We sell floor-care appliances for flats and family homes, and customers want one machine that vacuums and wet-mops in the same pass. Please design a robot vacuum and mop for us.

1. Volume is 50,000 a year. It is a middle-priced product, so piece cost matters more than tooling.
2. The body must turn on the spot between chair legs 400 mm apart, so no wider than 390 mm. Soft bristles may reach further.
3. It must pass under furniture: 110 mm high at most.
4. Empty mass is 4 kg at most.
5. It runs 3 hours at the quiet setting, drawing 15 W from a 14.4 V battery. The battery can be changed without opening the top.
6. Suction is 3,300 Pa.
7. It holds 350 ml of dust and 250 ml of water, emptied and filled away from the robot. No water may run out while it is parked.
8. It drives at 0.25 m/s or more and crosses 18 mm door sills.
9. It maps rooms in the dark and feels furniture anywhere across its front half. It must not drive forward off a stair, and it stops when lifted.
10. It sweeps along skirting on either side and into corners. Hair must be removable from the main brush without tools.
11. Someone will put a foot on it: 200 N anywhere on the top, without damage.
12. It charges on our existing dock, nose in. The dock has two sprung contacts 83 mm apart, 50 mm from its wall, working 8 to 12 mm above the floor, at 19 V and 1 A.

We mould and assemble in house. Nearby suppliers offer machining, die casting, sheet metal, extrusion, springs, headed and turned parts, rubber, textiles, glass, circuit boards, motors and batteries.

**Design reasoning**

## What the sill, the foot and the stair demand

With 300 ml of water aboard the robot weighs about 3.65 kg, or 36 N. Three cases size the structure:

- **Sill.** A 64 mm tyre meets an 18 mm edge 28.8 mm ahead of its axle. With half the weight on it, it needs 17.9 N × 0.0288 m = 0.52 N·m.
- **Foot.** 200 N can land over one wheel, over the caster or on the turret.
- **Stair.** The robot must stop before its front support passes the edge.

## Fitting everything into one circle

| Choice | Taken | Rejected, and why |
|---|---|---|
| Outline | Round, 350 mm | Square front, 390 mm: its corners sweep 390 × √2 = 552 mm when it turns |
| Mapping | Laser scanner under an 80 mm turret | Camera: blind in the dark |
| Wheels | Sprung arms | Fixed axles: an 18 mm sill under a belly 10 mm up lifts the body 8 mm, and the wheels hang |
| Battery | Four 18650 cells in one layer | Eight in two layers: twice the cost, for 6.7 hours where 3 are asked |
| Water | Small pump | Wick: it goes on wetting the floor when parked |
| Bin | Rear drawer for dust and water | Bin lifted from above: its opening would cut the top that must carry a foot |

The drive wheels stand near the middle, so the robot turns almost within its own outline. The battery, board and caster lie ahead of them, the roller just behind, and the bin with the cloth under it at the rear. Driving forward, the tyres therefore stay ahead of the wet track.

## Wheels that follow the floor

Each arm pivots 46.8 mm from its axle and swings down 31°, which drops the wheel 24.7 mm. The wheel moves only 4 mm forward, so its opening stays short. A tension spring is stretched 25.6 mm at about 0.5 N/mm and pulls 13 N. Its lever is 39.5 mm, which puts 13 × 39.5 / 46.5 = 11 N on the tyre.

The arm is also the gear case. Its last pinion drives teeth inside the wheel, so no large final gear is needed beside the tyre.

At ride height an ear above the axle meets two ribs in the housing. A foot's load thus goes down to the wheel through the ear; the pivot takes only the tilt from the tyre's offset of 9.8 mm. The foot's load bends the axle at its 5 mm shoulder: 200 × 8.35 / 12.3 = 136 MPa, where cold-worked C10C yields at about 300 MPa.

The bumper's lower edge is 20.5 mm up, so an 18 mm sill passes under it and meets sloped surfaces: first the apron at 32°, then the caster's domed cup.

## Four kinds of drive and what they must turn

I take 0.9 for each gear mesh and 0.95 for the belt.

| Drive | Needed | Available at stall |
|---|---|---|
| Wheel, 59.3:1 | 0.15 N·m running, 0.52 on a sill | 0.025 × 59.3 × 0.73 = 1.08 N·m |
| Main roller, 7.43:1 | 0.05 running, 0.2 peak | 0.04 × 7.43 × 0.855 = 0.25 N·m |
| Side brush, 49.3:1 | 0.03 running, 0.1 peak | 0.005 × 49.3 × 0.73 = 0.18 N·m |
| Fan | 0.013 N·m at 25,000 rpm = 34 W | bought unit, 46 W input |

At 90 rpm the wheels give π × 0.064 × 90 / 60 = 0.30 m/s. They run on sintered bushes 6 mm in bore and 8 mm long. The roller's belt bridges 35.9 mm between shafts, where gears alone would need another wheel.

There are two side brushes, so skirting is swept on either side. A distance sensor follows the wall on the right; on the left the scanner must guide the robot. Each brush reaches 44 mm past the rim.

## Air through the bin, water to the cloth

Air enters the bin through an 84 × 12 mm throat with a non-return flap. It rises through foam and a pleated filter hung under the dust lid, then passes the fan and a closed duct to the left grille. The 53 mm impeller's tip runs at 69 m/s. Its ideal pressure is 1.2 × 69² = 5,700 Pa, so 3,300 Pa is a reasonable demand.

A peristaltic pump presses water into a closed channel with six 1 mm holes over the cloth. At rest it pinches its tube shut. At 3 ml/min, 300 ml lasts 100 minutes.

## Feeling furniture and seeing edges

The bumper covers 91.5° to each side of the nose. It slides 3.3 mm and swings, and it has a switch at each shoulder. A switch at each arm reports a hanging wheel.

The front cliff sensor looks down 33.7 mm ahead of the trailing caster's contact point. From 0.3 m/s, with 30 ms to react, stopping takes 0.3² / (2 × 0.0247) = 1.8 m/s², or 6.7 N. Tyres carrying 22 N give about 13 N at a friction of 0.6. Just after reversing, the caster still leads and only 18.7 mm remain, so the controller holds the robot to 0.15 m/s for the first 100 mm. It then stops within 0.15 × 0.03 + 0.15² / (2 × 1.8) = 0.011 m.

## What 50,000 a year asks of each piece

Moulding pays at this volume, and it lets bosses, ducts and bearing seats come with the part. Most walls have 1° of draft, or 0.6° where deep.

| Pieces | Material | Process and its demand |
|---|---|---|
| Chassis, shell, housings, ducts, bin | ABS; clear for the bin | Injection moulded; screw holes cored |
| Bumper and cliff windows | PC | Injection moulded; must pass infrared |
| Arm and brush cases, wheels, caster cup | Acetal | Injection moulded; shafts run directly in the cases |
| Gears | Acetal and nylon | Injection moulded; gated on hub or end face |
| Roller drive plate | Glass-filled nylon | Injection moulded; bears the motor's heat |
| Tyres, brush arms | TPE | Injection moulded |
| Roller blades, guard lip, fill plug | Natural rubber, EPDM, silicone | Pressed |
| Gaskets, felt washer | Foam, felt | Die cut; flat outlines |
| Axle and pivot pins, caster stem | C10C steel | Cold headed; shoulders set the end float |
| Charging pads, bumper springs | Brass, spring stainless | Stamped and bent |

Acetal meshes with nylon throughout, except between the two brush gears. They are the same acetal moulding, used twice to save a tool.

Motors, fan, scanner, pump, battery, filter, switches, glass, bushes and belt are bought.

## Leads that move and leads that unplug

Each wheel motor's lead is tied to a finger on its arm, so the solder joints do not flex. The scanner's lead has a loop, because it is plugged in with the top held open. The side brushes' plugs have three places, so a two-pin switch lead does not fit them.

The charging pads are 83 mm apart and 9.3 mm above the floor. They are 22 × 16 mm, which forgives about 8 mm of parking error.

## Built from the floor up

The chassis takes its pads, cliff sensors and caster first. The wheel modules, side-brush drives and roller unit follow, then switches, fan, ducts, main board and bin. The top goes on with eight screws from below, and the bumper after it. Battery, roller, guard, side brushes and mop go on last.

For service, two latches free the guard, and the roller slides 4.2 mm off its drive and drops out. Two screws open the battery hatch underneath.

## Check against the brief

| Need | Verdict |
|---|---|
| Width, height, mass | Met: 350 mm, 100 mm, 3.35 kg |
| 3 hours at 15 W | To be tested: 14.4 × 3.5 / 15 = 3.36 h, enough until a tenth of the cells' capacity is lost. Cheaper 3.2 Ah cells would give 14.4 × 3.2 / 15 = 3.07 h, only 2 % in hand when new, and fall below 3 hours as they age |
| Battery change | Met: from below |
| 3,300 Pa | Met by the fan's rating; at the floor, to be tested. Full suction takes about 65 W, so the battery lasts 50 / 65 = 0.8 h |
| 350 ml of dust | Missed: 414 ml gross, less 131 ml for filter tray and snout and 7 ml for draft, leaves about 275 ml. Bin and top must grow 8 mm taller and the divider move 4 mm back: 275 + 61 + 45, less some 15 for flap, lid seal, peg sockets and a longer snout, about 365 ml, to be measured, with 295 ml of water and the robot 108 mm high |
| 250 ml of water | Met: 5,900 mm² × 54 mm, about 300 ml after draft and fittings |
| No water when parked | To be tested |
| 0.25 m/s | Met: 0.30 m/s |
| 18 mm sill | Torque suffices, at half of stall, but grip does not: square on, the edge asks for a friction of 28.8 / 14 = 2.1, and I count on 0.6. The tread, 0.8 mm deep, needs lugs that hook the edge; then grip is to be tested. A fully dropped wheel presses with only 2 N |
| Dark rooms, touch, lifting | Provided for; to be tested |
| Stairs | Forward stop and reversing rule to be tested; no sensor looks down behind. It could fall on someone below, so the controller lets it reverse only over floor that it has just crossed. It also backs out of the dock, where a hand may have set it. There it backs 0.3 m at most, which takes its rear 0.35 + 0.3 = 0.65 m from the dock, and the manual keeps the dock 1 m from any stair |
| Skirting and corners | The brushes reach both sides; following a wall on the left, without a sensor there, is to be tested. About 28 mm of a square corner stays unswept. Will the buyer accept that? Bristles of 80 + 28 = 108 mm would catch each other, with hubs 204 mm apart; even at 100 mm they would get under the tyres, which touch the floor that far from the hubs |
| Hair | Met: roller out without tools |
| 200 N foot | Missed on the turret: a heel in the middle of the scanner cap's 2 mm plate bends it about 0.21 × 200 × 35.5² / (2,300 × 2³) = 2.9 mm, and the scanner turns 1.1 mm below. The cap must be stiffer, of steel for instance. Elsewhere to be tested. The housing's ribs see about 28 MPa. The 3 mm caster axle may see 200 × 21.2 / 4 / 2.65 = 400 MPa. An unhardened pin may yield there, so it is a hardened dowel pin, which yields only above 1,000 MPa. Behind the wheels only the mop plate and cloth bear on the floor, so the load's path to them through the bin must be worked out |
| Dock | Met on spacing, height and distance from the wall (49.5 mm); charging to be tested |
| Cost | Not costed; bought parts, material and machine time must be added up before release |

## The bin is still too small

The model that follows still has the small bin. A taller one lifts the top with it, so the scanner, wheel housings, bumper window, filter and ducts have to be worked out again. The bin, the scanner cap, the path of a foot's load behind the wheels, the tyres' grip on a sill, the test of the reversing rule, the costing and the buyer's answer on corners hold up its release.

design.py (build123d, millimetres) builds the pieces and their assembly, and ends with product, the parts list, where each made piece names the folder of its shop programs. Its other words: bodies: what moves as one, the first standing still; joins: how the copies of a body hold; joints: a tree, each at 0 in the pose drawn; stops: copies that meet at the end of a range; couples: gears, screws, belts and cables; followers: pushed along until they touch; rolls: how it runs on the floor; springs: their two ends; cables: drawn only; order: each copy with the way it comes from, and how far; show: about six seconds of the product at work; along: threaded on before the wire is fixed; bends: pressed aside as the other moves; yearly: how many are made in a year; spec: the ratings, loads, sizes and flows of such a product; drives: what moves each axis. Part 1 of 4:

FILE: design.py
"""Robot vacuum and mop with a laser scanner, 350 across. It stands on its wheels; the front is -y, its left is +x."""
from functools import cache
from math import acos, atan2, cos, degrees, hypot, pi, radians, sin, sqrt, tan

from build123d import *


SIDES = (1, -1)  # left, right
WALL = 2.2
PILOT, SMALL_PILOT, FINE_PILOT = 2.3, 1.7, 1.35  # for tapping screws 2.9, 2.2 and 1.7
CLEAR, SMALL_CLEAR = 3.3, 2.6
BOSS, SMALL_BOSS, FINE_BOSS = 6.2, 5, 4
LEAD_IN = 0.3

# Body
BELLY, BELLY_R, BELLY_SLOPE = 10, 134, 20  # flat underside, and the cone round it
FLOOR = BELLY + WALL
RAMP_Y, RAMP_SLOPE, APRON_Y, APRON_SLOPE = -112, 14, -141, 32  # both begin above the bumper's strip, so a 20 mm sill meets a slope
FRONT_R, REAR_R, SIDE_WALL = 157.5, 172.5, 2.8
WAIST = 26  # the chassis is widest here
FRONT_WALL_TOP, FLANK_TOP, SEAM, CEILING, GLASS_Z, TOP = 42, 66, 71.5, 74.2, 77, 80
TOP_R, GLASS_D, GLASS_BED, BOND_LINE = 162.5, 319, (310, 286), 0.6
WELLS = [(62, -128.5), (-62, -128.5), (73, -40.5), (-71, -24), (151, -12), (-151, -12), (119, 109), (-119, 109)]
WELL_D, WELL_TOP = 7.2, 58
LABEL = (-49.5, 49.5, -47, -1.5)
LABEL_WELL, LABEL_WELL_TOP = (0, -22.5), 26
GRILLE = [107 + 2 * k for k in range(9)]  # degrees from the front
SPEAKER, SPEAKER_Z = (-130, 77), 30
ROCKER_ANGLE, ROCKER_CUTOUT, ROCKER_PIVOT, ROCKER_THROW = -100, (13.6, 8.8), -0.8, 16  # main switch, KCD11 size

# Battery bay, charging pads, caster, cliff sensors
HATCH_X, HATCH_FRONT, HATCH_REAR, HATCH_TAB = 69.5, -102, -59.5, (32, -110.5)
HATCH_SCREWS = [(25.5, -104), (-25.5, -104)]
HATCH_HOOKS = (-45, 45)
PACK_Y, CELL_D, PACK_L, DECK = -80.5, 18.5, 133, 34.2  # four 18650 cells
PAD_X, PAD_Y, PAD_L, PAD_W, PAD_T, PAD_Z = 41.5, -125.5, 22.4, 16.4, 0.46, 9.8
CASTER_Y, CASTER_D, TRAIL, CASTER_ROLLER_D, CASTER_ROLLER_W = -124, 42, 7.5, 24, 20
STEM_D, STEM_L, STEM_TOP, CUP_TOP, CUP_RIM = 4, 16, 41.2, 31, 13.5
CLIFFS = [(150.2, 0), (154.2, 63.5), (154.2, -63.5)]  # radius, degrees from the front
CLIFF_L, CLIFF_W, CLIFF_Z, CLIFF_DIVIDER, CLIFF_EYE = 21, 6.2, 19, 1, 5
CLIFF_SEAT, CLIFF_PEG, CLIFF_SCREW = DECK + 1.5, 11.8, (0, 10.6)
CLIFF_BOARD = [(-14, -1.6), (-9, -3.5), (9, -3.5), (14, -1.6), (14, 7.5), (3.5, 13.8), (-3.5, 13.8), (-14, 7.5)]

# Bumper
BUMPER_R, BUMPER_ARC, BUMPER_TRAVEL, BUMPER_YAW, BUMPER_SWAY = 175, 91.5, 3.3, 0.55, 2.2
STRIP_R, STRIP_Z, BUMPER_FOOT, BUMPER_WAIST, WINDOW_Z = 161, 20.5, 24.7, 28.3, 52
STRIP_SCREW_R, STRIP_SCREWS = 167.5, [s * a for a in (10.5, 27.5, 47, 66, 84.5) for s in SIDES]
STRIP_RIB_STEP = 7
BUFFERS, BUFFER_R, BUFFER_ARC = [s * a for a in (10.7, 28.7) for s in SIDES], 161.4, 7.4
LUGS, LUG_TOP, NOSE_GUIDE, LOBE_D = [s * a for a in (56, 79) for s in SIDES], 27.5, (21, 27.5), 5.5
BUMPER_SWITCH_R, BUMPER_SWITCH_ANGLE, BUMPER_SWITCH_Z, STRIKER_GAP = 155.6, 52, 42, 0.3
LEAF_ANGLE, LEAF_R, LEAF_T, LEAF_W, LEAF_ROOT, LEAF_ARM, LEAF_BEND = 18, 159.5, 0.25, 6, 8, 32, 15.2
LEAF_SCREWS = [(s * 4, 7) for s in SIDES]
WALL_SENSOR, WALL_SENSOR_R, WALL_SENSOR_SCREW_R = -74, 157.2, 154.9  # degrees from the front, and radii

# Drive wheels; arms and housings are drawn in (y, z) and rise along x
AXLE, TYRE_D, TYRE_W, TYRE_X, RIM_D, TREAD_BLOCKS = (4.5, 32), 64, 16.5, 116.25, 56, 32
WHEEL_OPENING = [(106.5, -33), (124, -33), (124, -41), (146, -41), (146, 25), (130, 25), (130, 40.5), (106.5, 40.5)]
PIVOT, ARM_DROP, ARM_RISE = (-42, 27), 31, 160
ARM_IN, ARM_OUT, HOUSING_IN, HOUSING_OUT = 125, 143, 104, 144
WHEEL_STAGES = [(0.5, 14, 48), (0.6, 13, 45), (0.8, 12, 60)]  # module, pinion, wheel; the last wheel is internal
SHIFT, BACKLASH, PINION_W, BRUSH_PINION_W = 0.3, 0.1, 5.7, 3.8
GEAR_HUB, THRUST_D = 7.6, 4.2  # a gear's gate lies on its hub, outside the boss that it runs against
ARM_SCREWS = [(-32, 24.3), (-48.4, 35.3), (12.1, 35.5)]
HOOK, ANCHOR, HOOK_D, SPRING_X = (-42, 66.5), (35, 64), 4, 134
HOOK_GAP, HOOK_LIP, EYE_EDGE = 3, 1.5, 1.6  # seats of the spring's loops
SLEEVE_D, TIE_X, AXLE_D, AXLE_L, PIVOT_L = 28.6, 83.5, 5, 33.5, 41.5
JOURNAL_STEP, WHEEL_BUSH, WHEEL_BUSH_X = 1, (6, 9, 8), 112
DUST_DISC_D, DUST_LIP, RIDE_STOP_Z, SWITCH_PAD = 55.6, (53.1, 51.3), 67.4, 1
FENDER_R, FENDER_T, FENDER_ARC = 35, 1.7, (-10, 180)
CLIP_GROOVE, CLIP_T, CLIP_LAND = 4, 0.7, 1.4  # DIN 6799
MODULE_FEET, MODULE_Z = [(111, -63), (111, 47.5), (137, 47.5)], 28
SHELF_FOOT, SHELF_Z, SHELF_LAND = (92, -17.5), 19.5, 4
OUTER_BRACE, INNER_BRACE, BRACE_TOP, BRACE_X = (-58.6, PIVOT[0], 21), (-36, -22, SHELF_Z + 0.2), 30.4, 122  # front, rear and bottom
MODULE_SEATS = [*[(*at, MODULE_Z) for at in MODULE_FEET], (*SHELF_FOOT, SHELF_Z)]

# Side brushes
BRUSH_X, BRUSH_Y, DOME_R, DOME_Z, HUB_D, HUB_Z = 102, -95, 28, 6.8, 26.5, 1.8
BRUSH_REACH, BRUSH_ARM_R, BRUSH_ARM_Z, BRUSH_TURNS = 80, 27, 3.9, (180, 5)
BRUSH_STAGE = (0.5, 12, 44)  # three times
BRUSH_EARS, BRUSH_CASE_Z, BRUSH_LID_Z = [(17.4, 14), (-14, -17.4)], 19.5, 35

# Main roller
ROLLER_X, ROLLER_Y, ROLLER_Z, ROLLER_L, CORE_D, ROLLER_D, ROLLER_TWIST = -2, 37.5, 19, 157, 21, 38, -92
GUARD = (-87.5, 92, 10.3, 72.5)
MOUTH = (-82, 78, 16.5, 56)
WIRE_X, WIRE_Y, WIRE_Z = 27, (14.5, 58), 5.5
LATCH_X, LATCH_TAB_Z, GUARD_HOOK_X, LIP_SCREWS, LIP_SCREW_Y = 47, 6.2, 70, (-68, -22.7, 22.7, 68), 64.7
CHAMBER_WAIST, CHAMBER_EARS = 25.5, [(-40, 4.5), (97.5, 24), (-66, 76.4), (61, 76.4)]
FOOT_Z, THROAT_END, THROAT = 24, 79, (-44, 40, 27, 39)  # x and z
BELT_TEETH, BELT_SPAN, BELT_RISE, DRIVE_X = (12, 26), 35.9, 110, -88  # GT2 belt, 110 long; the span takes up the bearings' play
DRIVE_MOUNTS, DRIVE_SCREWS = [(11.5, CHAMBER_WAIST), (63.5, CHAMBER_WAIST)], [(43, 50), (14.5, 36.5)]

# Air, bin and mop
FAN, FAN_Z, DUCT_Z, DUCT_TOP, DUCT_X = (42, -21), 23, 46.7, 65.5, (53.5, 83.5)
FAN_SPOUT = (34, 11.5, 31.5)  # its end in x, its sides in y
DUCT_EARS, DUCT_FOOT, DUCT_END = [(19, -50.5), (93, 76)], 40, 78.7
EXHAUST_X, EXHAUST_R, EXHAUST_WALL, EXHAUST_EARS = (79, 85, 103.3), 167.1, 2, [(82, -16.5), (119, 85.5)]
EXHAUST_SOCKET_Z, EXHAUST_Z, EXHAUST_SEAM, EXHAUST_TOP = 20.5, 29.2, 41, 69
BULKHEAD, BAY_X = 79.2, 104
BIN_FRONT, BIN_X, BIN_Z, BIN_TOP, BIN_WALL, DIVIDER = 81.8, 103.5, 12.4, 68.5, 2, 126
OUTLET, CONTACT_HOLE = (56.5, 80.5, 49, 64), (-98, -86, 30.5, 36.5)  # x and z
FILTER, FILTER_Z, FILTER_GAP, TRAY_Z, TRAY_WALL = (104, 31, 10.5), 57, 1.8, 42.5, 1.6
FLAP_AXIS, FLAP_PIN, FLAP_LAP, FLAP_SWING, LID_CATCH_Z = (85.3, 40.4), 2, 2, 80, 59.5
PUMP, NOZZLE, FILLER, VENT = (-91.5, 96), (-88.5, 116), (58, 144), (-58, 144)
NOTCH, HOSE = (8, 8.4), (4.5, 2.5)
LATCH_TRAVEL, LATCH_Z, LATCH_SPRING_Y = 3, 38, 162
CATCH_Y, CATCH_DEPTH, CATCH_SLOPE = 160, 1.8, 30  # the bin latch's hold in the top shell, and its lead-in
MOP_FRONT, MOP_R, MOP_T, MOP_Z, MOP_PEGS = 78, 174, 4.5, 5.4, [(45, 100), (-45, 100), (0, 139)]
MOP_SOLE, MOP_SQUEEZE, TAPE_T = (109, 132), 1, 0.9
CHANNEL, CHANNEL_TOP, DRIP_HOLES, DRIP_PITCH = (190, 9), 9.4, 6, 30

# Scanner, board and keys
SCANNER_Y, TURRET_D, TURRET_Z, HEIGHT, PILLAR_R = 32, 80, 82, 100, 35.5
SCANNER_EARS, SCANNER_EAR_Z, SCANNER_MOTOR, SCANNER_BELT_Z = [(a * 16.3, b * 40.2) for a in SIDES for b in SIDES], 66, (-46, 13), 70
BOARD_Z, BOARD_T = 49.5, 1.6
BOARD_OUTLINE = [(-72, -54), (-72, -120), (-53, -120), (-53, -140), (53, -140), (53, -120), (72, -120), (72, -54)]
BOARD_HOLES = [(58, -68), (-58, -68), (0, -68), (15, -133.5), (-15, -133.5)]
PLUGS = {  # on the main board: x, y, turn, pins
    "left wheel": (66.5, -84, 90, 6), "left brush": (66.5, -98, 90, 3), "left bumper": (66.5, -108, 90, 2), "left cliff": (48, -115, 0, 4), "bin switch": (64, -59, 0, 2),
    "right wheel": (-66.5, -84, 90, 6), "right brush": (-66.5, -98, 90, 3), "right bumper": (-66.5, -108, 90, 2), "right cliff": (-48, -115, 0, 4), "wall sensor": (-62, -59, 0, 4),
    "pack": (45, -60, 0, 3), "fan": (29, -60, 0, 4), "scanner": (12, -59, 0, 6), "speaker": (-14, -59, 0, 2), "roller": (-28, -60, 0, 2), "pump": (-42, -59, 0, 2),
    "front cliff": (0, -135, 0, 4), "dock": (28, -135, 0, 2), "power": (-66.5, -70, 90, 2)}
PLUG_HEIGHT, POWER_PLUG_HEIGHT = 8, 16.5  # JST PH and VH, mated
PUMP_PLUG = (2.5, 9.8)  # JST XH: pitch, mated height
POWER_PLUGS, POWER_PITCH, PACK_SOCKET = ("pack", "fan", "roller"), 3.96, (HATCH_HOOKS[1], -62.4, DECK)
PACK_EAR, PACK_EAR_Z, CONTACT_EAR, CONTACT_PEG = (-12, -0.2), 4.5, (9, -1.9), (-3.5, -1.4)
MOTOR_TAG_R, TAG_L, ENCODER_LEAD_R, ENCODER_LEAD_STEP = 8.5, 3, 9.2, 27.5
KEY_X, KEY_Y, KEYPAD_L, KEYPAD_W = 10, -116, 38, 16
SWITCH_STROKE = 2.1
SWITCH_FREE, SWITCH_T, SWITCH_PITCH, SWITCH_OFFSET, SWITCH_PRESS, PEG_D = 7.2, 5.8, 6.5, -1.5, 1.5, 1.94  # pressed 0.7 past the trip, 0.6 short of the end


def polar(centre, r, angle):
    return centre[0] + r * cos(radians(angle)), centre[1] + r * sin(radians(angle))


def bearing(r, angle):
    """A point r from the middle, so many degrees from the front toward +x."""
    return polar((0, 0), r, angle - 90)


def swung(point, centre, angle):
    dx, dy = point[0] - centre[0], point[1] - centre[1]
    return polar(centre, hypot(dx, dy), degrees(atan2(dy, dx)) + angle)


def span(stage, inner=False):
    module, pinion, wheel = stage
    return module * (wheel - pinion if inner else wheel + pinion) / 2


def meshed(turn, teeth, mate, line):
    """The turn of a gear with mate teeth that lies in the direction line from one at turn."""
    return line + 180 + 180 / mate - (turn - line) * teeth / mate


SECOND_GEAR = polar(AXLE, span(WHEEL_STAGES[2], inner=True), ARM_RISE)
FIRST_GEAR = polar(SECOND_GEAR, span(WHEEL_STAGES[1]), ARM_RISE)
WHEEL_MOTOR = polar(FIRST_GEAR, span(WHEEL_STAGES[0]), ARM_RISE)
MOTOR_DOWN = swung(WHEEL_MOTOR, PIVOT, -ARM_DROP)
SWITCH_WAY = degrees(atan2(MOTOR_DOWN[1] - PIVOT[1], MOTOR_DOWN[0] - PIVOT[0])) - 90
LIFT_SWITCH = polar(polar(MOTOR_DOWN, 14.05 - SWITCH_PRESS + SWITCH_FREE, SWITCH_WAY), SWITCH_OFFSET, SWITCH_WAY + 90)
BRUSH_SPAN = span(BRUSH_STAGE)
BRUSH_PINS, BRUSH_MOTOR = [(0, BRUSH_SPAN), (-BRUSH_SPAN, BRUSH_SPAN)], (-BRUSH_SPAN, 0)
ROLLER = (ROLLER_Y, ROLLER_Z)
IDLER = polar(ROLLER, BELT_SPAN, BELT_RISE)
ROLLER_MOTOR = polar(IDLER, span(WHEEL_STAGES[0]), 180)
PULLEY_D = [2 * n / pi - 0.5 for n in BELT_TEETH]
BIN_SWITCH = (82, BIN_FRONT + 0.37 + SWITCH_PRESS - SWITCH_FREE, 30)
BRUSH_PLACES = [Pos(BRUSH_X, BRUSH_Y), Pos(-BRUSH_X, BRUSH_Y) * Rot(Z=-90)]
CLIFF_PLACES = [Rot(Z=a) * Pos(0, -r) for r, a in CLIFFS]
CLIFF_HALVES = [p * Rot(Z=turn) for p in CLIFF_PLACES for turn in (0, 180)]
LEAF_PLACES = [Rot(Z=s * LEAF_ANGLE) * Pos(0, -LEAF_R) for s in SIDES]
BUMPER_SWITCH_PLACES = [Rot(Z=s * BUMPER_SWITCH_ANGLE) * Pos(SWITCH_OFFSET, -BUMPER_SWITCH_R, BUMPER_SWITCH_Z) * Rot(Z=180) for s in SIDES]
CONTACT_X = sum(CONTACT_HOLE[:2]) / 2
CONTACT_PLACE = Pos(CONTACT_X, BULKHEAD - 0.6, BIN_SWITCH[2])


def xy(place, x=0, y=0):
    p = (place * Pos(x, y)).position
    return p.X, p.Y


# Outlines


def disc(at, d):
    return Face(Wire.make_circle(d / 2, Plane((*at, 0))))


def ring(at, outer, inner):
    return disc(at, outer) - disc(at, inner)


def poly(points, r=0):
    if sum(a[0] * b[1] - a[1] * b[0] for a, b in zip(points, [*points[1:], points[0]])) < 0:
        points = points[::-1]
    face = Face(Wire.make_polygon(points))
    return face.fillet_2d(r, face.vertices()) if r else face


def rect(x0, x1, y0, y1, r=0):
    return poly([(x0, y0), (x1, y0), (x1, y1), (x0, y1)], r)


def plate(at, length, width, r=0):
    return rect(at[0] - length / 2, at[0] + length / 2, at[1] - width / 2, at[1] + width / 2, r)


def hexagon(across):
    return poly([polar((0, 0), across / sqrt(3), 60 * k) for k in range(6)])


def wrap(*circles):
    """The outline of a band drawn round (centre, radius) circles, given anticlockwise."""
    pairs = list(zip(circles, [*circles[1:], circles[0]]))
    leave = [degrees(atan2(b[1] - a[1], b[0] - a[0]) - acos((ra - rb) / hypot(b[0] - a[0], b[1] - a[1]))) for (a, ra), (b, rb) in pairs]
    edges = []
    for k, ((a, ra), (b, rb)) in enumerate(pairs):
        sweep = (leave[k] - leave[k - 1]) % 360
        edges.append(Edge.make_three_point_arc(*[polar(a, ra, leave[k - 1] + sweep * t) for t in (0, 0.5, 1)]))
        edges.append(Edge.make_line(polar(a, ra, leave[k]), polar(b, rb, leave[k])))
    return Face(Wire(edges))


def oblong(at, length, width):
    return wrap(*[((at[0] + s * (length - width) / 2, at[1]), width / 2) for s in SIDES])


def sector(inner, outer, half):
    """Part of a ring, half degrees to each side of the front."""
    arcs = [Edge.make_three_point_arc(*[bearing(r, s * half * t) for t in (-1, 0, 1)]) for r, s in ((outer, 1), (inner, -1))]
    ends = [Edge.make_line(bearing(inner, s * half), bearing(outer, s * half)) for s in SIDES]
    return Face(Wire([arcs[0], ends[0], arcs[1], ends[1]]))


def spoke(angle, inner, outer, width):
    return Rot(Z=angle) * rect(-width / 2, width / 2, -outer, -inner)


def mirrored(face):
    return [face, Rot(Y=180) * face]


def gear(module, teeth, shift, thinner=BACKLASH / 2, tip=1.0, root=1.25):
    """Involute teeth, 20 degrees, one of them on +x."""
    pitch = module * teeth / 2
    base, low, high = pitch * cos(radians(20)), pitch + module * (shift - root), pitch + module * (shift + tip)
    involute = lambda r: tan(acos(min(base / r, 1))) - acos(min(base / r, 1))
    half = lambda r: degrees((module * (pi / 2 + 2 * shift * tan(radians(20))) - thinner) / (2 * pitch) + involute(pitch) - involute(r))
    flank = [low, (max(low, base) + high) / 2 - 0.15 * module, high]
    edges = []
    for k in range(teeth):
        at = lambda r, s, n=k: polar((0, 0), r, 360 * n / teeth + s * half(r))
        edges += [Edge.make_three_point_arc(*[at(r, -1) for r in flank]), Edge.make_line(at(high, -1), at(high, 1)),
                  Edge.make_three_point_arc(*[at(r, 1) for r in flank[::-1]]), Edge.make_line(at(low, 1), at(low, -1, k + 1))]
    return Face(Wire(edges))


def pulley(teeth, d):
    """GT2 grooves."""
    return disc((0, 0), d) - [disc(polar((0, 0), d / 2 - 0.2, 360 * k / teeth), 1.14) for k in range(teeth)]


# Features


def drawn(outlines, start, end, draft=None):
    """Outlines extruded from z = start to end, true to size at the start and drafted toward the end: 1 degree, 0.6 if deep."""
    if draft is None:
        draft = 1 if abs(end - start) < 15 else 0.6
    solids = []
    for outline in outlines if isinstance(outlines, list) else [outlines]:
        for face in outline.faces():
            solid = Solid.extrude(Pos(Z=start) * face, (0, 0, end - start))
            if draft:
                sides = [f for f in solid.faces() if abs(f.normal_at().Z) < 0.5]
                solid = solid.draft(sides, Plane((0, 0, start), z_dir=(0, 0, end - start)), draft)
            solids.append(solid)
    return solids


def pad(outlines, start, end, draft=None):
    add(drawn(outlines, start, end, draft))


def pocket(outlines, start, end, draft=None):
    add(drawn(outlines, start, end, draft), mode=Mode.SUBTRACT)


def bosses(places, d, start, end, draft=None):
    pad([disc(at, d) for at in places], start, end, draft)


def holes(places, d, start, end, draft=0):
    pocket([disc(at, d) for at in places], start, end, draft)


def pilots(places, d, start, end):
    """Cored holes, d across at the start, with draft."""
    holes(places, d, start, end, 0.6)


def lead_ins(places, d, mouth, inward):
    """Chamfers at the mouths of bores that run toward +z (inward 1) or -z."""
    add([Solid.make_cone(d / 2 + LEAD_IN, d / 2 - 0.1, LEAD_IN + 0.1, Plane((*at, mouth), z_dir=(0, 0, inward))) for at in places], mode=Mode.SUBTRACT)


def profile(points):
    """A closed section; a point given as [x, y] is the middle of an arc."""
    points, edges = [*points, points[0]], []
    for before, here, after in zip(points, points[1:], [*points[2:], None]):
        if isinstance(here, list):
            edges.append(Edge.make_three_point_arc(before, tuple(here), after))
        elif not isinstance(before, list):
            edges.append(Edge.make_line(before, here))
    return Face(Wire(edges))


def turned(points, at=(0, 0)):
    """A section in (r, z), revolved."""
    return Pos(*at) * Rot(Z=90) * Solid.revolve(Plane.XZ * profile(points), 360, Axis.Z)


def along_x(points, x0, x1):
    return Solid.extrude(Plane.YZ.offset(x0) * profile(points), (x1 - x0, 0, 0))


def port(box, y0, y1, draft=1):
    """An opening (x0, x1, z0, z1) that runs from y0, where it is widest, to y1."""
    return Plane.XZ.location * drawn(rect(*box, 1.5), -y0, -y1, draft)[0]


def rod(start, way, d, length):
    return Solid.make_cylinder(d / 2, length, Plane(start, z_dir=way))


def handed(part, side):
    with BuildPart() as copy:
        add(part if side > 0 else part.mirror(Plane.XY))
    return copy.part


O = (0, 0)


# Chassis and covers


def rear_plan(inset):
    shoulder = [(200, 18.8 + inset), (150, 6.3 + inset)]
    return poly([*shoulder, *[(-x, y) for x, y in shoulder[::-1]], (-200, 200), (200, 200)]) & disc(O, 2 * (REAR_R - inset))


def plan(inset):
    """The chassis at its waist: set back behind the bumper, with a swelling at each side cliff sensor."""
    swelling = poly([(-25 + inset, -149), (-12 + inset / 3, -160.8 + inset), (12 - inset / 3, -160.8 + inset), (25 - inset, -149)])
    return disc(O, 2 * (FRONT_R - inset)) + [rear_plan(inset), *[Rot(Z=a) * swelling for _, a in CLIFFS[1:]]]


@cache
def belly(inset):
    """All under the waist, inset from the skin."""
    z, cone, ramp = BELLY + inset, tan(radians(BELLY_SLOPE)), tan(radians(RAMP_SLOPE))
    with BuildPart() as part:
        add(turned([(0, z), (BELLY_R - inset / 5, z), (190, z + (190 - BELLY_R + inset / 5) * cone), (190, 40), (0, 40)]))
        add(along_x([(RAMP_Y, z), (RAMP_Y - 60, z + 60 * ramp), (RAMP_Y - 60, 0), (RAMP_Y, 0)], -150, 150), mode=Mode.SUBTRACT)
        hollow = [(115.5 - inset, 49 - inset), (190, 49 - inset), (190, 150), (111.5 - inset, 150), (111.5 - inset, 75 - inset / 3), (115.5 - inset, 68 - inset / 3)]
        pocket(mirrored(poly(hollow)), 5, 18 + inset, 2)  # stepped hollows behind the wheels
        pocket(mirrored(poly([(131 - inset, 68 - inset), (190, 80 - inset), (190, 92 + inset), (131 - inset, 92 + inset)])), 15, 20.5 + inset, 2)
        pad(rect(-BAY_X - 3.4 + inset, BAY_X + 3.4 - inset, 60, 185), 30, z)  # keel along the bin bay
        pad([plate((s * PAD_X, PAD_Y), 29 - 2 * inset, 23 - 2 * inset, 3 - inset) for s in SIDES], 20, PAD_Z + inset)
        apron = poly([(-23.8 + inset, CASTER_Y), (-15.5 + inset, -160), (15.5 - inset, -160), (23.8 - inset, CASTER_Y)]) + disc((0, CASTER_Y), 49 - 2 * inset)
        add(drawn(apron, 24, z + 0.6)[0] - along_x([(APRON_Y, z + 0.6), (APRON_Y - 20, z + 0.6 + 20 * tan(radians(APRON_SLOPE))), (APRON_Y - 20, 0), (APRON_Y, 0)], -30, 30))
        dome = [(0, DOME_Z + inset), (15, DOME_Z + inset), [21 - inset / 4, DOME_Z + 0.45 + inset], (DOME_R - 0.8 - inset * 0.8, BELLY - 1.1 + inset * 0.9),
                (DOME_R - inset, BELLY + 0.3 + inset * 0.7), (DOME_R + 0.6 - inset, 25), (0, 25)]
        bevel = turned([(0, 0), (146 - inset * 1.25, 0), (170 - inset * 1.25, 36), (0, 36)])
        add([turned(dome, (s * BRUSH_X, BRUSH_Y)) & bevel for s in SIDES])
        add(rod((-105.5 + inset * 0.8, *ROLLER), (1, 0, 0), 30 - inset * 1.8, 20) & Solid.make_box(40, 40, 15, Plane((-115, 17, 0))))  # bulge under the belt case
        add(drawn(plan(inset * SIDE_WALL / WALL), WAIST, 0, 1), mode=Mode.INTERSECT)
    return part.part


def hatch_outline(gap):
    x, (tab_x, tab_y) = HATCH_X - gap, HATCH_TAB
    half = [(x, HATCH_REAR - gap), (x, HATCH_FRONT + gap), (tab_x - gap, HATCH_FRONT + gap), (tab_x - gap, tab_y + gap)]
    return poly([*half, *[(-a, b) for a, b in half[::-1]]], 2) - disc((0, CASTER_Y), 46.6 + 2 * gap)


def bay():
    return drawn(rect(-BAY_X, BAY_X, BULKHEAD, 260), FLOOR, 100, -0.6)


def pack_bay(grow=0):
    return drawn(plate((0, PACK_Y), 135.4 + 2 * grow, 38.4 + 2 * grow, 1.5), BELLY, DECK - WALL + grow)


def grille():
    return drawn([spoke(s * a, 166, 180, 2.4) for a in GRILLE for s in SIDES], 42, 90, -0.6)


def rocker_notch():
    return drawn(spoke(ROCKER_ANGLE, 166, 180, ROCKER_CUTOUT[0]), SEAM - ROCKER_CUTOUT[1], 90, -0.6)


def cliff_half(length, width, gap=0.0):
    """An oblong to one side of the divider."""
    return oblong(O, length, width) & rect(CLIFF_DIVIDER / 2 + gap, length, -width, width)


def discs(places, d):
    return [disc(at, d) for at in places]


FEET = [(s * x, y) for s in SIDES for x, y in MODULE_FEET]
SHELF_FEET = [(s * SHELF_FOOT[0], SHELF_FOOT[1]) for s in SIDES]
BRUSH_POSTS = [xy(p, *e) for p in BRUSH_PLACES for e in BRUSH_EARS]
LEAF_POSTS = [xy(p, *e) for p in LEAF_PLACES for e in LEAF_SCREWS]
CLIFF_POSTS = [xy(p, *CLIFF_SCREW) for p in CLIFF_PLACES]
SWITCH_SCREW, SWITCH_PEG = [(s * SWITCH_PITCH / 2, 0) for s in SIDES]
FLOOR_SWITCHES = [*BUMPER_SWITCH_PLACES, Pos(*BIN_SWITCH)]
WALL_SENSOR_POST, CONTACT_POST, PACK_POST = bearing(WALL_SENSOR_SCREW_R, WALL_SENSOR), xy(CONTACT_PLACE, *CONTACT_EAR), xy(Pos(*PACK_SOCKET), *PACK_EAR)
FORK = bearing(STRIP_SCREW_R, STRIP_SCREWS[-2])
STRIKER_R = BUMPER_SWITCH_R + SWITCH_FREE + STRIKER_GAP - 0.2  # at its foot; it is drafted


def chassis_fittings():  # what stands on the floor
    stand = lambda outlines, top: drawn(outlines, BELLY, top, 0.6)
    posts = lambda places, top, d=BOSS: stand(discs(places, d + (top - BELLY) / 50), top)
    with BuildPart() as fittings:
        add([*stand(mirrored(rect(BAY_X - 1, BAY_X + 3.1, BULKHEAD - 2.6, 150) + rect(BAY_X, BAY_X + 6.5, 128, 150)), SEAM),  # bin bay
             *stand(mirrored(rect(BAY_X + 1, 170, 97, 99.6)), SEAM - 8),
             *stand(rect(-BAY_X, BAY_X, BULKHEAD - 2.5, BULKHEAD + 1), FOOT_Z),
             *stand([rect(-BAY_X, -74, BULKHEAD - 3.8, BULKHEAD + 1.2), rect(66, BAY_X, BULKHEAD - 4.4, BULKHEAD + 1.2)], BIN_SWITCH[2]),
             *stand(hatch_outline(-2), FLOOR + 2),  # battery bay, caster socket, cliff sensor sleeves
             *stand([plate((0, PACK_Y), 140, 43, 3), disc((0, CASTER_Y), 49) + rect(-16.5, 16.5, -107, -101), *[p * oblong(O, CLIFF_L + 4.4, CLIFF_W + 4.4) for p in CLIFF_PLACES]], DECK),
             *stand(discs(WELLS, WELL_D + 3.6), WELL_TOP + 3.5), *stand(disc(LABEL_WELL, 14), LABEL_WELL_TOP + 2),  # screw wells and posts
             *posts(FEET, MODULE_Z), *posts(SHELF_FEET, SHELF_Z), *posts(CHAMBER_EARS + HATCH_SCREWS, FOOT_Z),
             *drawn(discs(BRUSH_POSTS, BOSS + 0.5), DOME_Z, BRUSH_LID_Z - 2, 0.6), *posts(DUCT_EARS, DUCT_FOOT), *posts(LEAF_POSTS, FRONT_WALL_TOP, 4.6),
             *posts(CLIFF_POSTS, CLIFF_SEAT, SMALL_BOSS), *posts(EXHAUST_EARS, EXHAUST_SEAM - 2), *posts([WALL_SENSOR_POST], FLANK_TOP, 4.4), *posts([CONTACT_POST], BIN_SWITCH[2], SMALL_BOSS),
             *[post for p in FLOOR_SWITCHES for post in posts([xy(p, *SWITCH_SCREW), xy(p, *SWITCH_PEG)], p.position.Z, FINE_BOSS)],  # seats
             *stand(ring(FAN, 43.4, 39), FAN_Z - 2.5), *stand(rect(70.4, 74.3, -11.8, -9.4), FAN_Z + 10), *stand(ring(SPEAKER, 32, 25.6), SPEAKER_Z + 3),
             *stand(rect(LABEL[0] - 2, LABEL[1] + 2, LABEL[2] - 2, LABEL[3] + 2, 7), FLOOR + 1),  # behind the label recess
             *stand(rect(-84, 90, GUARD[2] - 2.2, GUARD[2] + 1), 19.5),  # ribs
             *stand([rect(x - 0.8, x + 0.8, -60, 9) for x in (-81, -58, -28, 84)] + [rect(-28, -6, -23.3, -21.7)], 20),
             *stand([rect(-100, 100, -55.8, -54.2), *[plate(at, 16, 1.6) for at in SHELF_FEET]], 19)])
        add(belly(WALL / 2) + drawn(plan(1.4), WAIST, 80, 0), mode=Mode.INTERSECT)
    return fittings.part


@cache
def make_chassis():
    bores = lambda places, d, start, end, draft=0: drawn(discs(places, d), start, end, draft)
    cored = lambda *hole: bores(*hole, 0.6)
    caster = [(0, CASTER_Y)]
    with BuildPart() as chassis:
        add(belly(0) - belly(WALL))
        # side walls: low in front of the dock receivers, full height round the rear wings
        wall = drawn(plan(0) - plan(SIDE_WALL), WAIST, SEAM)[0]
        switch_notches = drawn([spoke(s * BUMPER_SWITCH_ANGLE, 150, 165, 18) for s in SIDES], BUMPER_SWITCH_Z, 80, -1)
        add(wall - [*drawn(sector(100, 200, 35), FRONT_WALL_TOP, 80, -1), *drawn(rect(-200, 200, -200, 5), FLANK_TOP, 80, -1), *switch_notches, *rocker_notch()])
        # buffers take a hit on the nose
        buffers = [Rot(Z=a) * sector(FRONT_R - 1.5, BUFFER_R, BUFFER_ARC / 2) for a in BUFFERS]
        # lugs carry the bumper; it slides and swings astride those at its nose, and its ends float in forks
        lugs = [spoke(a, FRONT_R - 1.5, 168.3, 12) for a in LUGS] + mirrored(rect(*NOSE_GUIDE, -166.3, -155))
        slot = rect(FORK[0] - LOBE_D / 2 - BUMPER_SWAY, 175, FORK[1] - 2.8, FORK[1] + 2.8 + BUMPER_TRAVEL)
        fork = poly([(FRONT_R - 6, FORK[1] - 14), (166.5, FORK[1] - 14), (168.6, FORK[1] - 2.8), (168.6, FORK[1] + 12), (FRONT_R - 6, FORK[1] + 12)]) - slot - disc(O, 2 * FRONT_R - 2)
        pad(buffers + lugs + mirrored(fork), BUMPER_FOOT + 0.3, LUG_TOP, 0)
        stop_r = STRIKER_R - STRIKER_GAP - SWITCH_STROKE + 0.1
        pad([spoke(s * BUMPER_SWITCH_ANGLE, FRONT_R - 1.5, stop_r, 2) for s in SIDES], WAIST, 34)  # stop the strikers before the switches bottom
        add(chassis_fittings())
        pegs = [(xy(p, *SWITCH_PEG), p.position.Z, 4) for p in FLOOR_SWITCHES] + [(xy(CONTACT_PLACE, *CONTACT_PEG), BIN_SWITCH[2], 1.8)]
        add([*bores(caster, 9.4, DECK, STEM_TOP - 0.2, 1), *bores(BOARD_HOLES, BOSS + 0.4, DECK - 1, BOARD_Z, 0.6), *bores([PACK_POST], SMALL_BOSS, DECK, DECK + PACK_EAR_Z, 1),
             *[bores([at], PEG_D, z, z + height)[0] for at, z, height in pegs], *drawn([p * plate(O, CLIFF_DIVIDER, CLIFF_W + 0.8) for p in CLIFF_PLACES], DECK, CLIFF_SEAT, 0),
             *drawn(mirrored(rect(127.9, 130.1, 48, 58) + poly([(126.4, 56), (131.6, 56), (129, 61)], 0.5)), 19, 15)])
        # openings for the bin, guard, wheels, pack, caster, sensors, brushes and pads
        add([*bay(), *grille(), *drawn(rect(-BAY_X + 7, BAY_X - 7, BULKHEAD + 0.8, 200), BELLY - 1, FLOOR + 1, 0),
             *drawn(rect(*GUARD, 2.5), FLOOR, 23, -1), *drawn(rect(*GUARD, 2.5), FLOOR, 0, 0),
             *drawn([rect(x - 11.5, x + 11.5, 70, 74.8) for x in GUARD_LATCHES], BELLY - 1, FLOOR + 1, 0),
             *drawn(mirrored(poly(WHEEL_OPENING, 1.5)), 5, 21, 0), *drawn(hatch_outline(0), BELLY - 1, FLOOR, 0),
             *pack_bay(), *drawn([plate((x, PACK_Y + 20.2), 14, 9.4) for x in HATCH_HOOKS], DECK + 1, FLOOR),
             drawn(disc(caster[0], CASTER_D + 2.4), 8, DECK - WALL)[0] - [*bores(caster, 9.4, DECK - 1, CUP_TOP + 0.2, 1), *bores(CLIFF_POSTS[:1], SMALL_BOSS, DECK - 1, DECK - 5.8, 1)],
             *drawn([p * cliff_half(CLIFF_L + 0.4, CLIFF_W + 0.4) for p in CLIFF_HALVES], DECK, 8),
             *bores([(s * BRUSH_X, BRUSH_Y) for s in SIDES], 12.6, 5, 12), *bores([SPEAKER], 28.2, SPEAKER_Z + 3, SPEAKER_Z),
             *drawn([plate((s * PAD_X + e * (PAD_L - PAD_T) / 2, PAD_Y), 1.2, 8.2) for s in SIDES for e in SIDES], 8, 14, 0),
             *drawn(rect(*LABEL, 5), BELLY, BELLY + 1, 50)], mode=Mode.SUBTRACT)
        pad(mirrored(rect(BAY_X - 6, BAY_X - 2, BULKHEAD - 1, BIN_FRONT + 0.2)), FLOOR - 0.5, 20)  # stop the bin before its switch bottoms
        # screw wells and holes
        add([*bores(WELLS, WELL_D, BELLY - 1, WELL_TOP, 0.6), *bores(WELLS, BOSS + 0.4, WELL_TOP + 4, WELL_TOP + 2), *bores([LABEL_WELL], 10, BELLY - 1, LABEL_WELL_TOP, 1),
             *bores(WELLS + [LABEL_WELL], CLEAR, 20, 65), *bores(caster, STEM_D + JOURNAL_STEP + 0.2, 25, 45),
             *cored(FEET, PILOT, MODULE_Z, 19.4), *cored(SHELF_FEET, PILOT, SHELF_Z, FLOOR - 0.6), *cored(CHAMBER_EARS, PILOT, FOOT_Z, FLOOR + 1.2),
             *cored(HATCH_SCREWS, SMALL_PILOT, FLOOR, FOOT_Z - 2), *cored(BRUSH_POSTS, PILOT, BRUSH_LID_Z - 2, 15.5), *cored(DUCT_EARS, PILOT, DUCT_FOOT, DUCT_FOOT - 21),
             *cored(LEAF_POSTS, SMALL_PILOT, FRONT_WALL_TOP, FRONT_WALL_TOP - 13), *cored(BOARD_HOLES, PILOT, BOARD_Z, DECK + 0.5),
             *cored(CLIFF_POSTS[:1], SMALL_PILOT, CLIFF_SEAT, DECK - 4.7), *cored(CLIFF_POSTS[1:], SMALL_PILOT, CLIFF_SEAT, CLIFF_SEAT - 13), *cored(EXHAUST_EARS, PILOT, EXHAUST_SEAM - 2, 21),
             *cored([WALL_SENSOR_POST], SMALL_PILOT, FLANK_TOP, FLANK_TOP - 13), *cored([CONTACT_POST], SMALL_PILOT, BIN_SWITCH[2], BIN_SWITCH[2] - 13), *cored([PACK_POST], SMALL_PILOT, DECK + PACK_EAR_Z, DECK - 1.1),
             *[cored([xy(p, *SWITCH_SCREW)], FINE_PILOT, p.position.Z, p.position.Z - 8)[0] for p in FLOOR_SWITCHES]], mode=Mode.SUBTRACT)
        lead_ins(caster, STEM_D + JOURNAL_STEP + 0.2, STEM_TOP - 0.2, -1)
    return chassis.part


def keypad_outline(grow):
    return oblong((0, KEY_Y), KEYPAD_L + 2 * grow, KEYPAD_W + 2 * grow)


PILLARS = [polar((0, SCANNER_Y), PILLAR_R, a) for a in (90, 210, 330)]
SCANNER_SCREWS = [(x, SCANNER_Y + y) for x, y in SCANNER_EARS]


def make_top_shell():
    turret = (0, SCANNER_Y)
    with BuildPart() as shell:
        add(turned([(0, SEAM), (TOP_R, SEAM), (TOP_R - 0.15, TOP - 0.6), (TOP_R - 0.7, TOP), (0, TOP)]))
        add(turned([(0, SEAM), (REAR_R - 0.45, SEAM), (REAR_R - 0.5, SEAM + 2), [168.2, 77.9], (TOP_R - 1, TOP), (0, TOP)]) & drawn(rear_plan(0.1), SEAM, TOP + 1)[0])
        holes([O], 2 * (TOP_R - WALL), SEAM, CEILING, 1)
        add(turned([(150, SEAM), (170, SEAM), (169.9, 72.7), [166.8, 76], (162.6, 77.5), (162.4, CEILING), (150, CEILING)]) & drawn(rear_plan(WALL), SEAM, TOP)[0], mode=Mode.SUBTRACT)
        holes([O], GLASS_D + 2, TOP, GLASS_Z, 1)
        pocket(ring(O, *GLASS_BED), GLASS_Z, GLASS_Z - BOND_LINE)  # bed for the glass' elastic bond
        bosses([turret], TURRET_D, GLASS_Z, TURRET_Z)
        holes([turret], TURRET_D - 3.6, CEILING, TURRET_Z - 2, 1)
        holes([turret], 62, CEILING, TURRET_Z)
        holes(PILLARS, SMALL_CLEAR, CEILING, TURRET_Z)
        pocket(keypad_outline(-0.2), CEILING, TOP, 0)  # grips the keypad
        pad([rect(x - 0.6, x + 0.6, -135, 135) for x in (-78, 78)] + [rect(-99, 99, y - 0.6, y + 0.6) for y in (-92, -48, 92, 124)], CEILING, CEILING - 1.3, 0)
        pad(mirrored(rect(HOUSING_IN, ARM_IN + 10, AXLE[0] - 0.7, AXLE[0] + 0.7)), CEILING, CEILING - 1.3, 0)  # a load on top comes down on the wheel housings
        pad(rect(-12, 12, CATCH_Y, CATCH_Y + 1.8), CEILING, SEAM)  # the bin latch catches here
        bosses(WELLS, BOSS + 0.3, CEILING, WELL_TOP + 2)
        bosses(SCANNER_SCREWS, BOSS, CEILING, SCANNER_EAR_Z)
        pilots(WELLS, PILOT, WELL_TOP + 2, CEILING + 0.5)
        pilots(SCANNER_SCREWS, PILOT, SCANNER_EAR_Z, CEILING + 0.5)
    return shell.part


def make_glass():
    with BuildPart() as glass:
        Cylinder(GLASS_D / 2, TOP - GLASS_Z, align=(Align.CENTER, Align.CENTER, Align.MIN))
        chamfer(glass.edges().group_by(Axis.Z)[-1], 0.5)
        pocket([disc((0, SCANNER_Y), TURRET_D + 2), keypad_outline(0.6)], 0, 3, 0)
    return glass.part


def make_scanner_cap():
    r, pillars = TURRET_D / 2, [(x, y - SCANNER_Y) for x, y in PILLARS]
    with BuildPart() as cap:
        add(turned([(r, HEIGHT - 5.5), (r - 0.1, HEIGHT - 2.5), [r - 0.85, HEIGHT - 0.75], (r - 2.6, HEIGHT), (r - 7, HEIGHT), (r - 7.5, HEIGHT - 0.4), (0, HEIGHT - 0.4),
                    (0, HEIGHT - 2.4), (r - 3, HEIGHT - 2.4), (r - 2.1, HEIGHT - 3.3), (r - 2, HEIGHT - 5.5)]))
        bosses(pillars, SMALL_BOSS + 0.6, HEIGHT - 2, TURRET_Z)
        pilots(pillars, SMALL_PILOT, TURRET_Z, HEIGHT - 2.4)
    return cap.part


def make_keypad():  # pressed into the top shell; its skirt stands on the board
    keys, foot = [(s * KEY_X, KEY_Y) for s in SIDES], BOARD_Z + BOARD_T
    with BuildPart() as keypad:
        pad(keypad_outline(2), CEILING, foot)
        pad(keypad_outline(0), CEILING, TOP - 0.6)
        bosses(keys, 12, TOP - 0.6, TOP + 0.2, 20)
        pocket(keypad_outline(0), foot, CEILING - 2)
        pocket(keypad_outline(-1.6), CEILING - 2, TOP - 1.8)
        bosses(keys, 6.5, TOP - 1, foot + 5.2)
    return keypad.part


def make_hatch():
    with BuildPart() as hatch:
        pad(hatch_outline(0.3), BELLY, FLOOR, 0)
        pad([rect(x - 6, x + 6, HATCH_REAR - 2.3, HATCH_REAR - 0.3) for x in HATCH_HOOKS], FLOOR, FLOOR + 0.2, 0)  # tongues
        pad([rect(x - 6, x + 6, HATCH_REAR - 2.3, HATCH_REAR + 1.5) for x in HATCH_HOOKS], FLOOR + 0.2, FLOOR + 1.7)
        pad(plate((0, PACK_Y), 120, 1.4), FLOOR, FLOOR + 3)
        holes(HATCH_SCREWS, 5, BELLY, BELLY + 1)
        holes(HATCH_SCREWS, SMALL_CLEAR, BELLY, FLOOR)
    return hatch.part


PAD_BEND_R, PAD_TAB, PAD_LEG_W = 0.5, 3, 8
PAD_FLAT, PAD_RISE = PAD_L / 2 - PAD_T - PAD_BEND_R, WALL + 0.03 - 2 * PAD_BEND_R
PAD_LEG = PAD_RISE + pi / 2 * (PAD_BEND_R + PAD_T / 2) + PAD_TAB


def make_charging_pad(folded=True):
    """Its legs pass through the chassis and are folded over inside"""
    r, t, x, w = PAD_BEND_R, PAD_T, PAD_FLAT, PAD_LEG_W / 2
    bend = lambda z, centre, angle: Solid.revolve(Plane.YZ.offset(x) * rect(-w, w, z, z + t), angle, Axis((x, 0, centre), (0, 1, 0)))
    top = t + r + PAD_RISE
    leg = [bend(0, t + r, -90), *drawn(rect(x + r, x + r + t, -w, w), t + r, top if folded else t + r + PAD_LEG, 0)]
    if folded:
        leg += [bend(top + r, top, 90), *drawn(rect(x - PAD_TAB, x, -w, w), top + r, top + r + t, 0)]
    with BuildPart() as contact:
        pad(plate(O, 2 * x - 1, PAD_W, 1) + plate(O, 2 * x, 2 * w), 0, t, 0)
        add([Rot(Z=turn) * solid for turn in (0, 180) for solid in leg])
    return contact.part


def make_cliff_window():
    """Emitter and receiver each have a window of their own, with the chassis' black divider between them."""
    with BuildPart() as window:
        pad(cliff_half(CLIFF_L + 0.32, CLIFF_W + 0.32, 0.04), DECK, CLIFF_Z)
        pad(cliff_half(27.5, CLIFF_W + 0.8, 0.04), DECK, CLIFF_SEAT, 0)
        pocket(oblong((CLIFF_EYE + 0.5, 0), 7.6, 4.2), CLIFF_SEAT, CLIFF_Z + 1.2)
        bosses([(CLIFF_PEG, 0)], 2, CLIFF_SEAT, CLIFF_SEAT + 2.5, 0)
    return window.part


def make_cliff_board():  # its screw clamps both windows
    with BuildPart() as board:
        pad(poly(CLIFF_BOARD), 0, 1, 0)
        holes([(s * CLIFF_PEG, 0) for s in SIDES], 2.1, 0, 1)
        holes([CLIFF_SCREW], SMALL_CLEAR, 0, 1)
    return board.part


def make_main_board():
    with BuildPart() as board:
        pad(poly(BOARD_OUTLINE, 2), 0, BOARD_T, 0)
        holes(BOARD_HOLES, 3.2, 0, BOARD_T)
    return board.part


def caster_mouth():
    return drawn(rect(-10.7, 10.7, -9, 40) & (disc((0, 14), 39) + rect(-20, 20, 14, 45)), 4, 25)


def make_caster_cup():
    r, z = CASTER_D / 2, CASTER_ROLLER_D / 2
    with BuildPart() as cup:
        add(turned([(0, 7.5), (r - 10, 7.5), [r - 4.5, 9.7], (r, CUP_RIM), (r - 0.3, 27), (0, 27)]))  # its dome carries on the apron's slope
        bosses([O], 8, 27, CUP_TOP)
        cheeks = [Pos(s * 12.2, TRAIL - 3.5) * Rot(Z=90) * oblong(O, 17, 10.4) for s in SIDES]  # round the axle's ends
        pad(cheeks, 9.5, 6.5, 25)
        pad(cheeks, 9.5, CUP_RIM, -1)
        hollow = disc(O, CASTER_D - 4) - ((rect(-20, 20, 14, 40) + disc((0, 14), 42.6)) & rect(-12.4, 12.4, -20, 40))
        pocket(hollow, 27, z + 3.3)
        bowl = turned([(0, 11), (r - 6.5, 11), (r - 1.5, 15), (r - 1.5, 27), (0, 27)])
        add([well & bowl for well in drawn(hollow - rect(-20, 20, TRAIL - 3.2, TRAIL + 3.2), 27, 11)], mode=Mode.SUBTRACT)
        add(caster_mouth(), mode=Mode.SUBTRACT)
        pocket(plate((0, TRAIL), 30.4, 2.95), 5, z)  # the axle snaps in from below
        add(rod((-15.2, TRAIL, z), (1, 0, 0), 3, 30.4), mode=Mode.SUBTRACT)
        holes([O], STEM_D - 0.08, 24, 35)  # the stem is knurled here
        lead_ins([O], STEM_D - 0.08, CUP_TOP, -1)
    return cup.part


def make_caster_roller():
    r, w = CASTER_ROLLER_D / 2, CASTER_ROLLER_W / 2
    with BuildPart() as roller:
        add(turned([(1.66, -w), (r - 2.2, -w), [r, 0], (r - 2.2, w), (1.66, w), (1.56, 0)]))
        for s in SIDES:
            add(turned([(3.4, s * w), (r - 3.3, s * w), (r - 3.45, s * 1), (3.6, s * 1)]), mode=Mode.SUBTRACT)  # cored
    return roller.part


STEM_PIN, AXLE_PIN, PIVOT_PIN = (STEM_D, STEM_L, STEM_TOP - CUP_TOP), (AXLE_D, AXLE_L, ARM_IN - WHEEL_BUSH_X - 0.2), (AXLE_D, PIVOT_L, ARM_OUT - ARM_IN + 0.4)


def pin_section(d, length, journal):
    """The head's bearing face is at z = 0. The pin is pressed home to its journal's shoulder, which sets the end float."""
    r, step, head = d / 2, JOURNAL_STEP / 2, d * 0.9 + 0.4
    return [(0, -length), (r - 0.4, -length), (r, -length + 0.7), (r, -journal), (r + step, -journal), (r + step, 0), (head, 0), (head, 1.2), (head - 0.4, 1.6), (0, 1.6)]


def clip_groove(length):
    return CLIP_LAND - length, CLIP_LAND + CLIP_T + 0.05 - length


def headed_pin(d, length, journal, grooved=False):
    with BuildPart() as pin:
        add(turned(pin_section(d, length, journal)))
        if grooved:
            pocket(ring(O, d + 1, CLIP_GROOVE), *clip_groove(length), 0)
    return pin.part


# Bumper


def make_bumper():
    screws, inner = [bearing(STRIP_SCREW_R, a) for a in STRIP_SCREWS], BUMPER_R - 2.6
    shell = sector(inner, BUMPER_R, BUMPER_ARC)
    with BuildPart() as bumper:
        pad(shell, BUMPER_WAIST, WINDOW_Z)
        pad(shell, BUMPER_WAIST, BUMPER_FOOT)
        pad(sector(inner + 0.3, inner + 1.2, BUMPER_ARC - 0.5), WINDOW_Z, WINDOW_Z + 1.2, 0)  # tongue for the window's weld
        lobes = [disc(at, LOBE_D) + spoke(a, STRIP_SCREW_R, inner + 1, 3.2 if a in STRIP_SCREWS[-2:] else 1.6) for at, a in zip(screws, STRIP_SCREWS)]  # the end ones run in the forks
        pad(lobes, BUMPER_WAIST, BUMPER_FOOT)
        pad(lobes, BUMPER_WAIST, 32.6)
        ledges = [spoke(a, 164.5, inner + 1, 8) for a in LUGS] + mirrored(rect(NOSE_GUIDE[0], NOSE_GUIDE[1] + 1.5, -175, -162.6) & disc(O, 2 * inner + 2))
        pad(ledges, LUG_TOP + 0.2, 30, 0)  # they ride on the chassis lugs
        # a striker at each shoulder faces the robot's middle, so a hit from ahead or from its own side trips its switch
        strikers = [spoke(s * BUMPER_SWITCH_ANGLE, STRIKER_R, STRIKER_R + 1.8, 9) + spoke(s * BUMPER_SWITCH_ANGLE, STRIKER_R + 1, inner + 1, 1.8) for s in SIDES]
        pad(strikers, BUMPER_WAIST, BUMPER_SWITCH_Z + SWITCH_T)
        pilots(screws, SMALL_PILOT, BUMPER_FOOT, 31)
    return bumper.part

def make_bumper_window():  # infrared-clear
    r, lip = BUMPER_R - 0.25, TOP_R + BUMPER_TRAVEL + 0.2  # under a hard push the lip lands on the top shell
    with BuildPart() as window:
        add(turned([(r, WINDOW_Z), (r - 0.3, TOP - 5), [r - 1.5, TOP - 2.2], (r - 4.3, TOP - 1), (lip, TOP - 1), (lip, TOP - 3.8), (r - 4.8, TOP - 3.8), [r - 3.3, TOP - 4.5],
                    (r - 2.7, TOP - 6), (r - 2.4, WINDOW_Z + 1.3), (r - 1.1, WINDOW_Z + 1.3), (r - 1.1, WINDOW_Z)]))
        add(drawn(sector(150, 190, BUMPER_ARC - 0.1), WINDOW_Z, TOP), mode=Mode.INTERSECT)
    return window.part


def make_bumper_strip():
    screws, r = [bearing(STRIP_SCREW_R, a) for a in STRIP_SCREWS], BUMPER_R - 1.8
    with BuildPart() as strip:
        add(turned([(STRIP_R, BUMPER_FOOT), (r, BUMPER_FOOT), (r - 0.1, BUMPER_FOOT - 1.4), (165.5, STRIP_Z + 0.6), (163, STRIP_Z + 0.6), (162.6, STRIP_Z), (STRIP_R + 0.1, STRIP_Z)]))
        rib = along_x([(-r + 1, 23.4), (-r + 1.1, 22), (-167, STRIP_Z), (-165.5, STRIP_Z + 0.8), (-165.5, 23.4)], -0.5, 0.5)
        add([Rot(Z=STRIP_RIB_STEP * k) * rib for k in range(-13, 14)])
        add(drawn(sector(150, 190, BUMPER_ARC), BUMPER_FOOT, STRIP_Z), mode=Mode.INTERSECT)
        pocket([Rot(Z=a) * poly([(-28, -154), (-15.5, -163.4), (15.5, -163.4), (28, -154)]) for _, a in CLIFFS[1:]], STRIP_Z, BUMPER_FOOT, 1)
        holes(screws, 4.8, STRIP_Z - 1, 23)
        holes(screws, SMALL_CLEAR, STRIP_Z, BUMPER_FOOT)
    return strip.part


LEAF_BEND_R, LEAF_DROP = 1.6, 1.1


def make_bumper_spring():  # a foot on the chassis wall and two arms that press on the bumper
    r, t, top = LEAF_BEND_R, LEAF_T, -LEAF_BEND_R - LEAF_DROP
    with BuildPart() as leaf:
        pad(rect(-LEAF_ROOT + 1, LEAF_ROOT - 1, r + t, 10.5), 0, t, 0)
        add(Solid.revolve(Plane.XZ.offset(-r - t) * rect(-LEAF_ROOT + 1, LEAF_ROOT - 1, 0, t), 90, Axis((0, r + t, -r), (1, 0, 0))))
        pad(rect(-LEAF_ROOT + 1, LEAF_ROOT - 1, 0, t), -r, top, 0)
        pad(rect(-LEAF_ROOT, LEAF_ROOT, 0, t), top, top - LEAF_W, 0)
        centre = (LEAF_ROOT, -r)
        at = lambda radius, angle: polar(centre, radius, 90 - angle)
        ends = [polar(at(radius, LEAF_BEND), LEAF_ARM, -LEAF_BEND) for radius in (r, r + t)]
        arm = profile([at(r, 0), list(at(r, LEAF_BEND / 2)), at(r, LEAF_BEND), *ends, at(r + t, LEAF_BEND), list(at(r + t, LEAF_BEND / 2)), at(r + t, 0)])
        pad(mirrored(arm), top, top - LEAF_W, 0)
        holes(LEAF_SCREWS, SMALL_CLEAR, 0, t)
    return leaf.part


# Wheel modules


def arm_outline(inset):
    return wrap((PIVOT, 6 - inset), (SECOND_GEAR, 16.6 - inset), (FIRST_GEAR, 15.1 - inset), (WHEEL_MOTOR, 12.6 - inset)) + disc(AXLE, 22 - 2 * inset)


WHEEL_MOTOR_SCREWS = [polar(WHEEL_MOTOR, 8.5, ARM_RISE + s * 90) for s in SIDES]
LIFT_SCREW, LIFT_PEG = [polar(LIFT_SWITCH, SWITCH_PITCH / 2, SWITCH_WAY + s * 90) for s in SIDES]
JOURNAL_D = AXLE_D + JOURNAL_STEP


def fender(inner):
    """The mudguard swings with the arm, over the tyre's upper half."""
    start, end = FENDER_ARC
    return Pos(*AXLE) * Rot(Z=90 + (start + end) / 2) * sector(inner, FENDER_R, (end - start) / 2)


def hook_lip():
    """Keeps the spring's loop on the arm's peg"""
    return wrap((HOOK, 1.6), ((HOOK[0] - HOOK_D / 2 - HOOK_LIP + 1.2, HOOK[1]), 1.2))


def under_hook_lip():
    return drawn(rect(HOOK[0] - 60, HOOK[0], HOOK[1] - 2.5, HOOK[1] + 2.5), ARM_IN + 2, SPRING_X + HOOK_GAP / 2, 0)[0]


@cache
def arm_case():
    base, rim = ARM_IN + 2, ARM_OUT - 2
    with BuildPart() as case:
        pad(arm_outline(0) + disc(WHEEL_MOTOR, SLEEVE_D) + wrap((HOOK, 3), (WHEEL_MOTOR, 9)), ARM_IN, base, 0)
        # a disc closes the wheel's gear ring, its lip runs in the wheel's recess, and its ear takes the wheel's load straight up into the housing
        pad(disc(AXLE, DUST_DISC_D) + rect(AXLE[0] - 7, AXLE[0] + 7, AXLE[1], RIDE_STOP_Z - 0.02, 1), ARM_IN, base, 0)
        pad(ring(AXLE, *DUST_LIP), ARM_IN, ARM_IN - 1.9, 0)
        pad(fender(DUST_LIP[1] / 2), ARM_IN, base, 0)
        pad(fender(FENDER_R - FENDER_T), ARM_IN, TYRE_X - TYRE_W / 2)
        pad(arm_outline(0) - arm_outline(2), base, rim)
        pad(ring(WHEEL_MOTOR, SLEEVE_D, 24.8), ARM_IN, HOUSING_IN - 6)  # motor sleeve, which also stops the drop
        pad(ring(WHEEL_MOTOR, SLEEVE_D - 0.6, 25.4) & plate((WHEEL_MOTOR[0], WHEEL_MOTOR[1] - 13), 6, 6), HOUSING_IN - 6, TIE_X - 2.5, 0.5)  # the lead is tied to this finger
        bosses([AXLE], 9, base, rim, 0.6)
        bosses([PIVOT], 10.4, base, rim, 0.6)
        bosses([AXLE], 8, ARM_IN, ARM_IN - 0.4, 0)
        bosses(ARM_SCREWS, SMALL_BOSS, base, rim, 0.6)
        bosses([HOOK], HOOK_D, base, SPRING_X + HOOK_GAP / 2 + 2, 0.6)
        pad(hook_lip(), SPRING_X + HOOK_GAP / 2, SPRING_X + HOOK_GAP / 2 + 2)
        pad(rect(HOOK[0] - 1, HOOK[0] + 1, HOOK[1] - 5.4, HOOK[1]), base, SPRING_X - 3.6)
        bosses([FIRST_GEAR], 5, base, base + 0.4, 0)
        holes([AXLE], AXLE_D - 0.08, ARM_IN - 1, ARM_IN + 6.5)
        pilots([AXLE], AXLE_D + 0.5, rim, ARM_IN + 6.5)
        pilots([PIVOT], JOURNAL_D + 0.48, rim, ARM_IN)
        holes([SECOND_GEAR], 12.7, ARM_IN, base)  # the gear's hub runs in here
        holes([WHEEL_MOTOR], 6.3, ARM_IN, base)
        holes(WHEEL_MOTOR_SCREWS, 2.3, ARM_IN, base)
        holes([FIRST_GEAR], 2, ARM_IN + 0.8, base + 1)
        pilots(ARM_SCREWS, SMALL_PILOT, rim, base)
        lead_ins([AXLE], AXLE_D - 0.08, ARM_IN - 0.4, 1)
        lead_ins([FIRST_GEAR], 2, base + 0.4, -1)
    return case.part
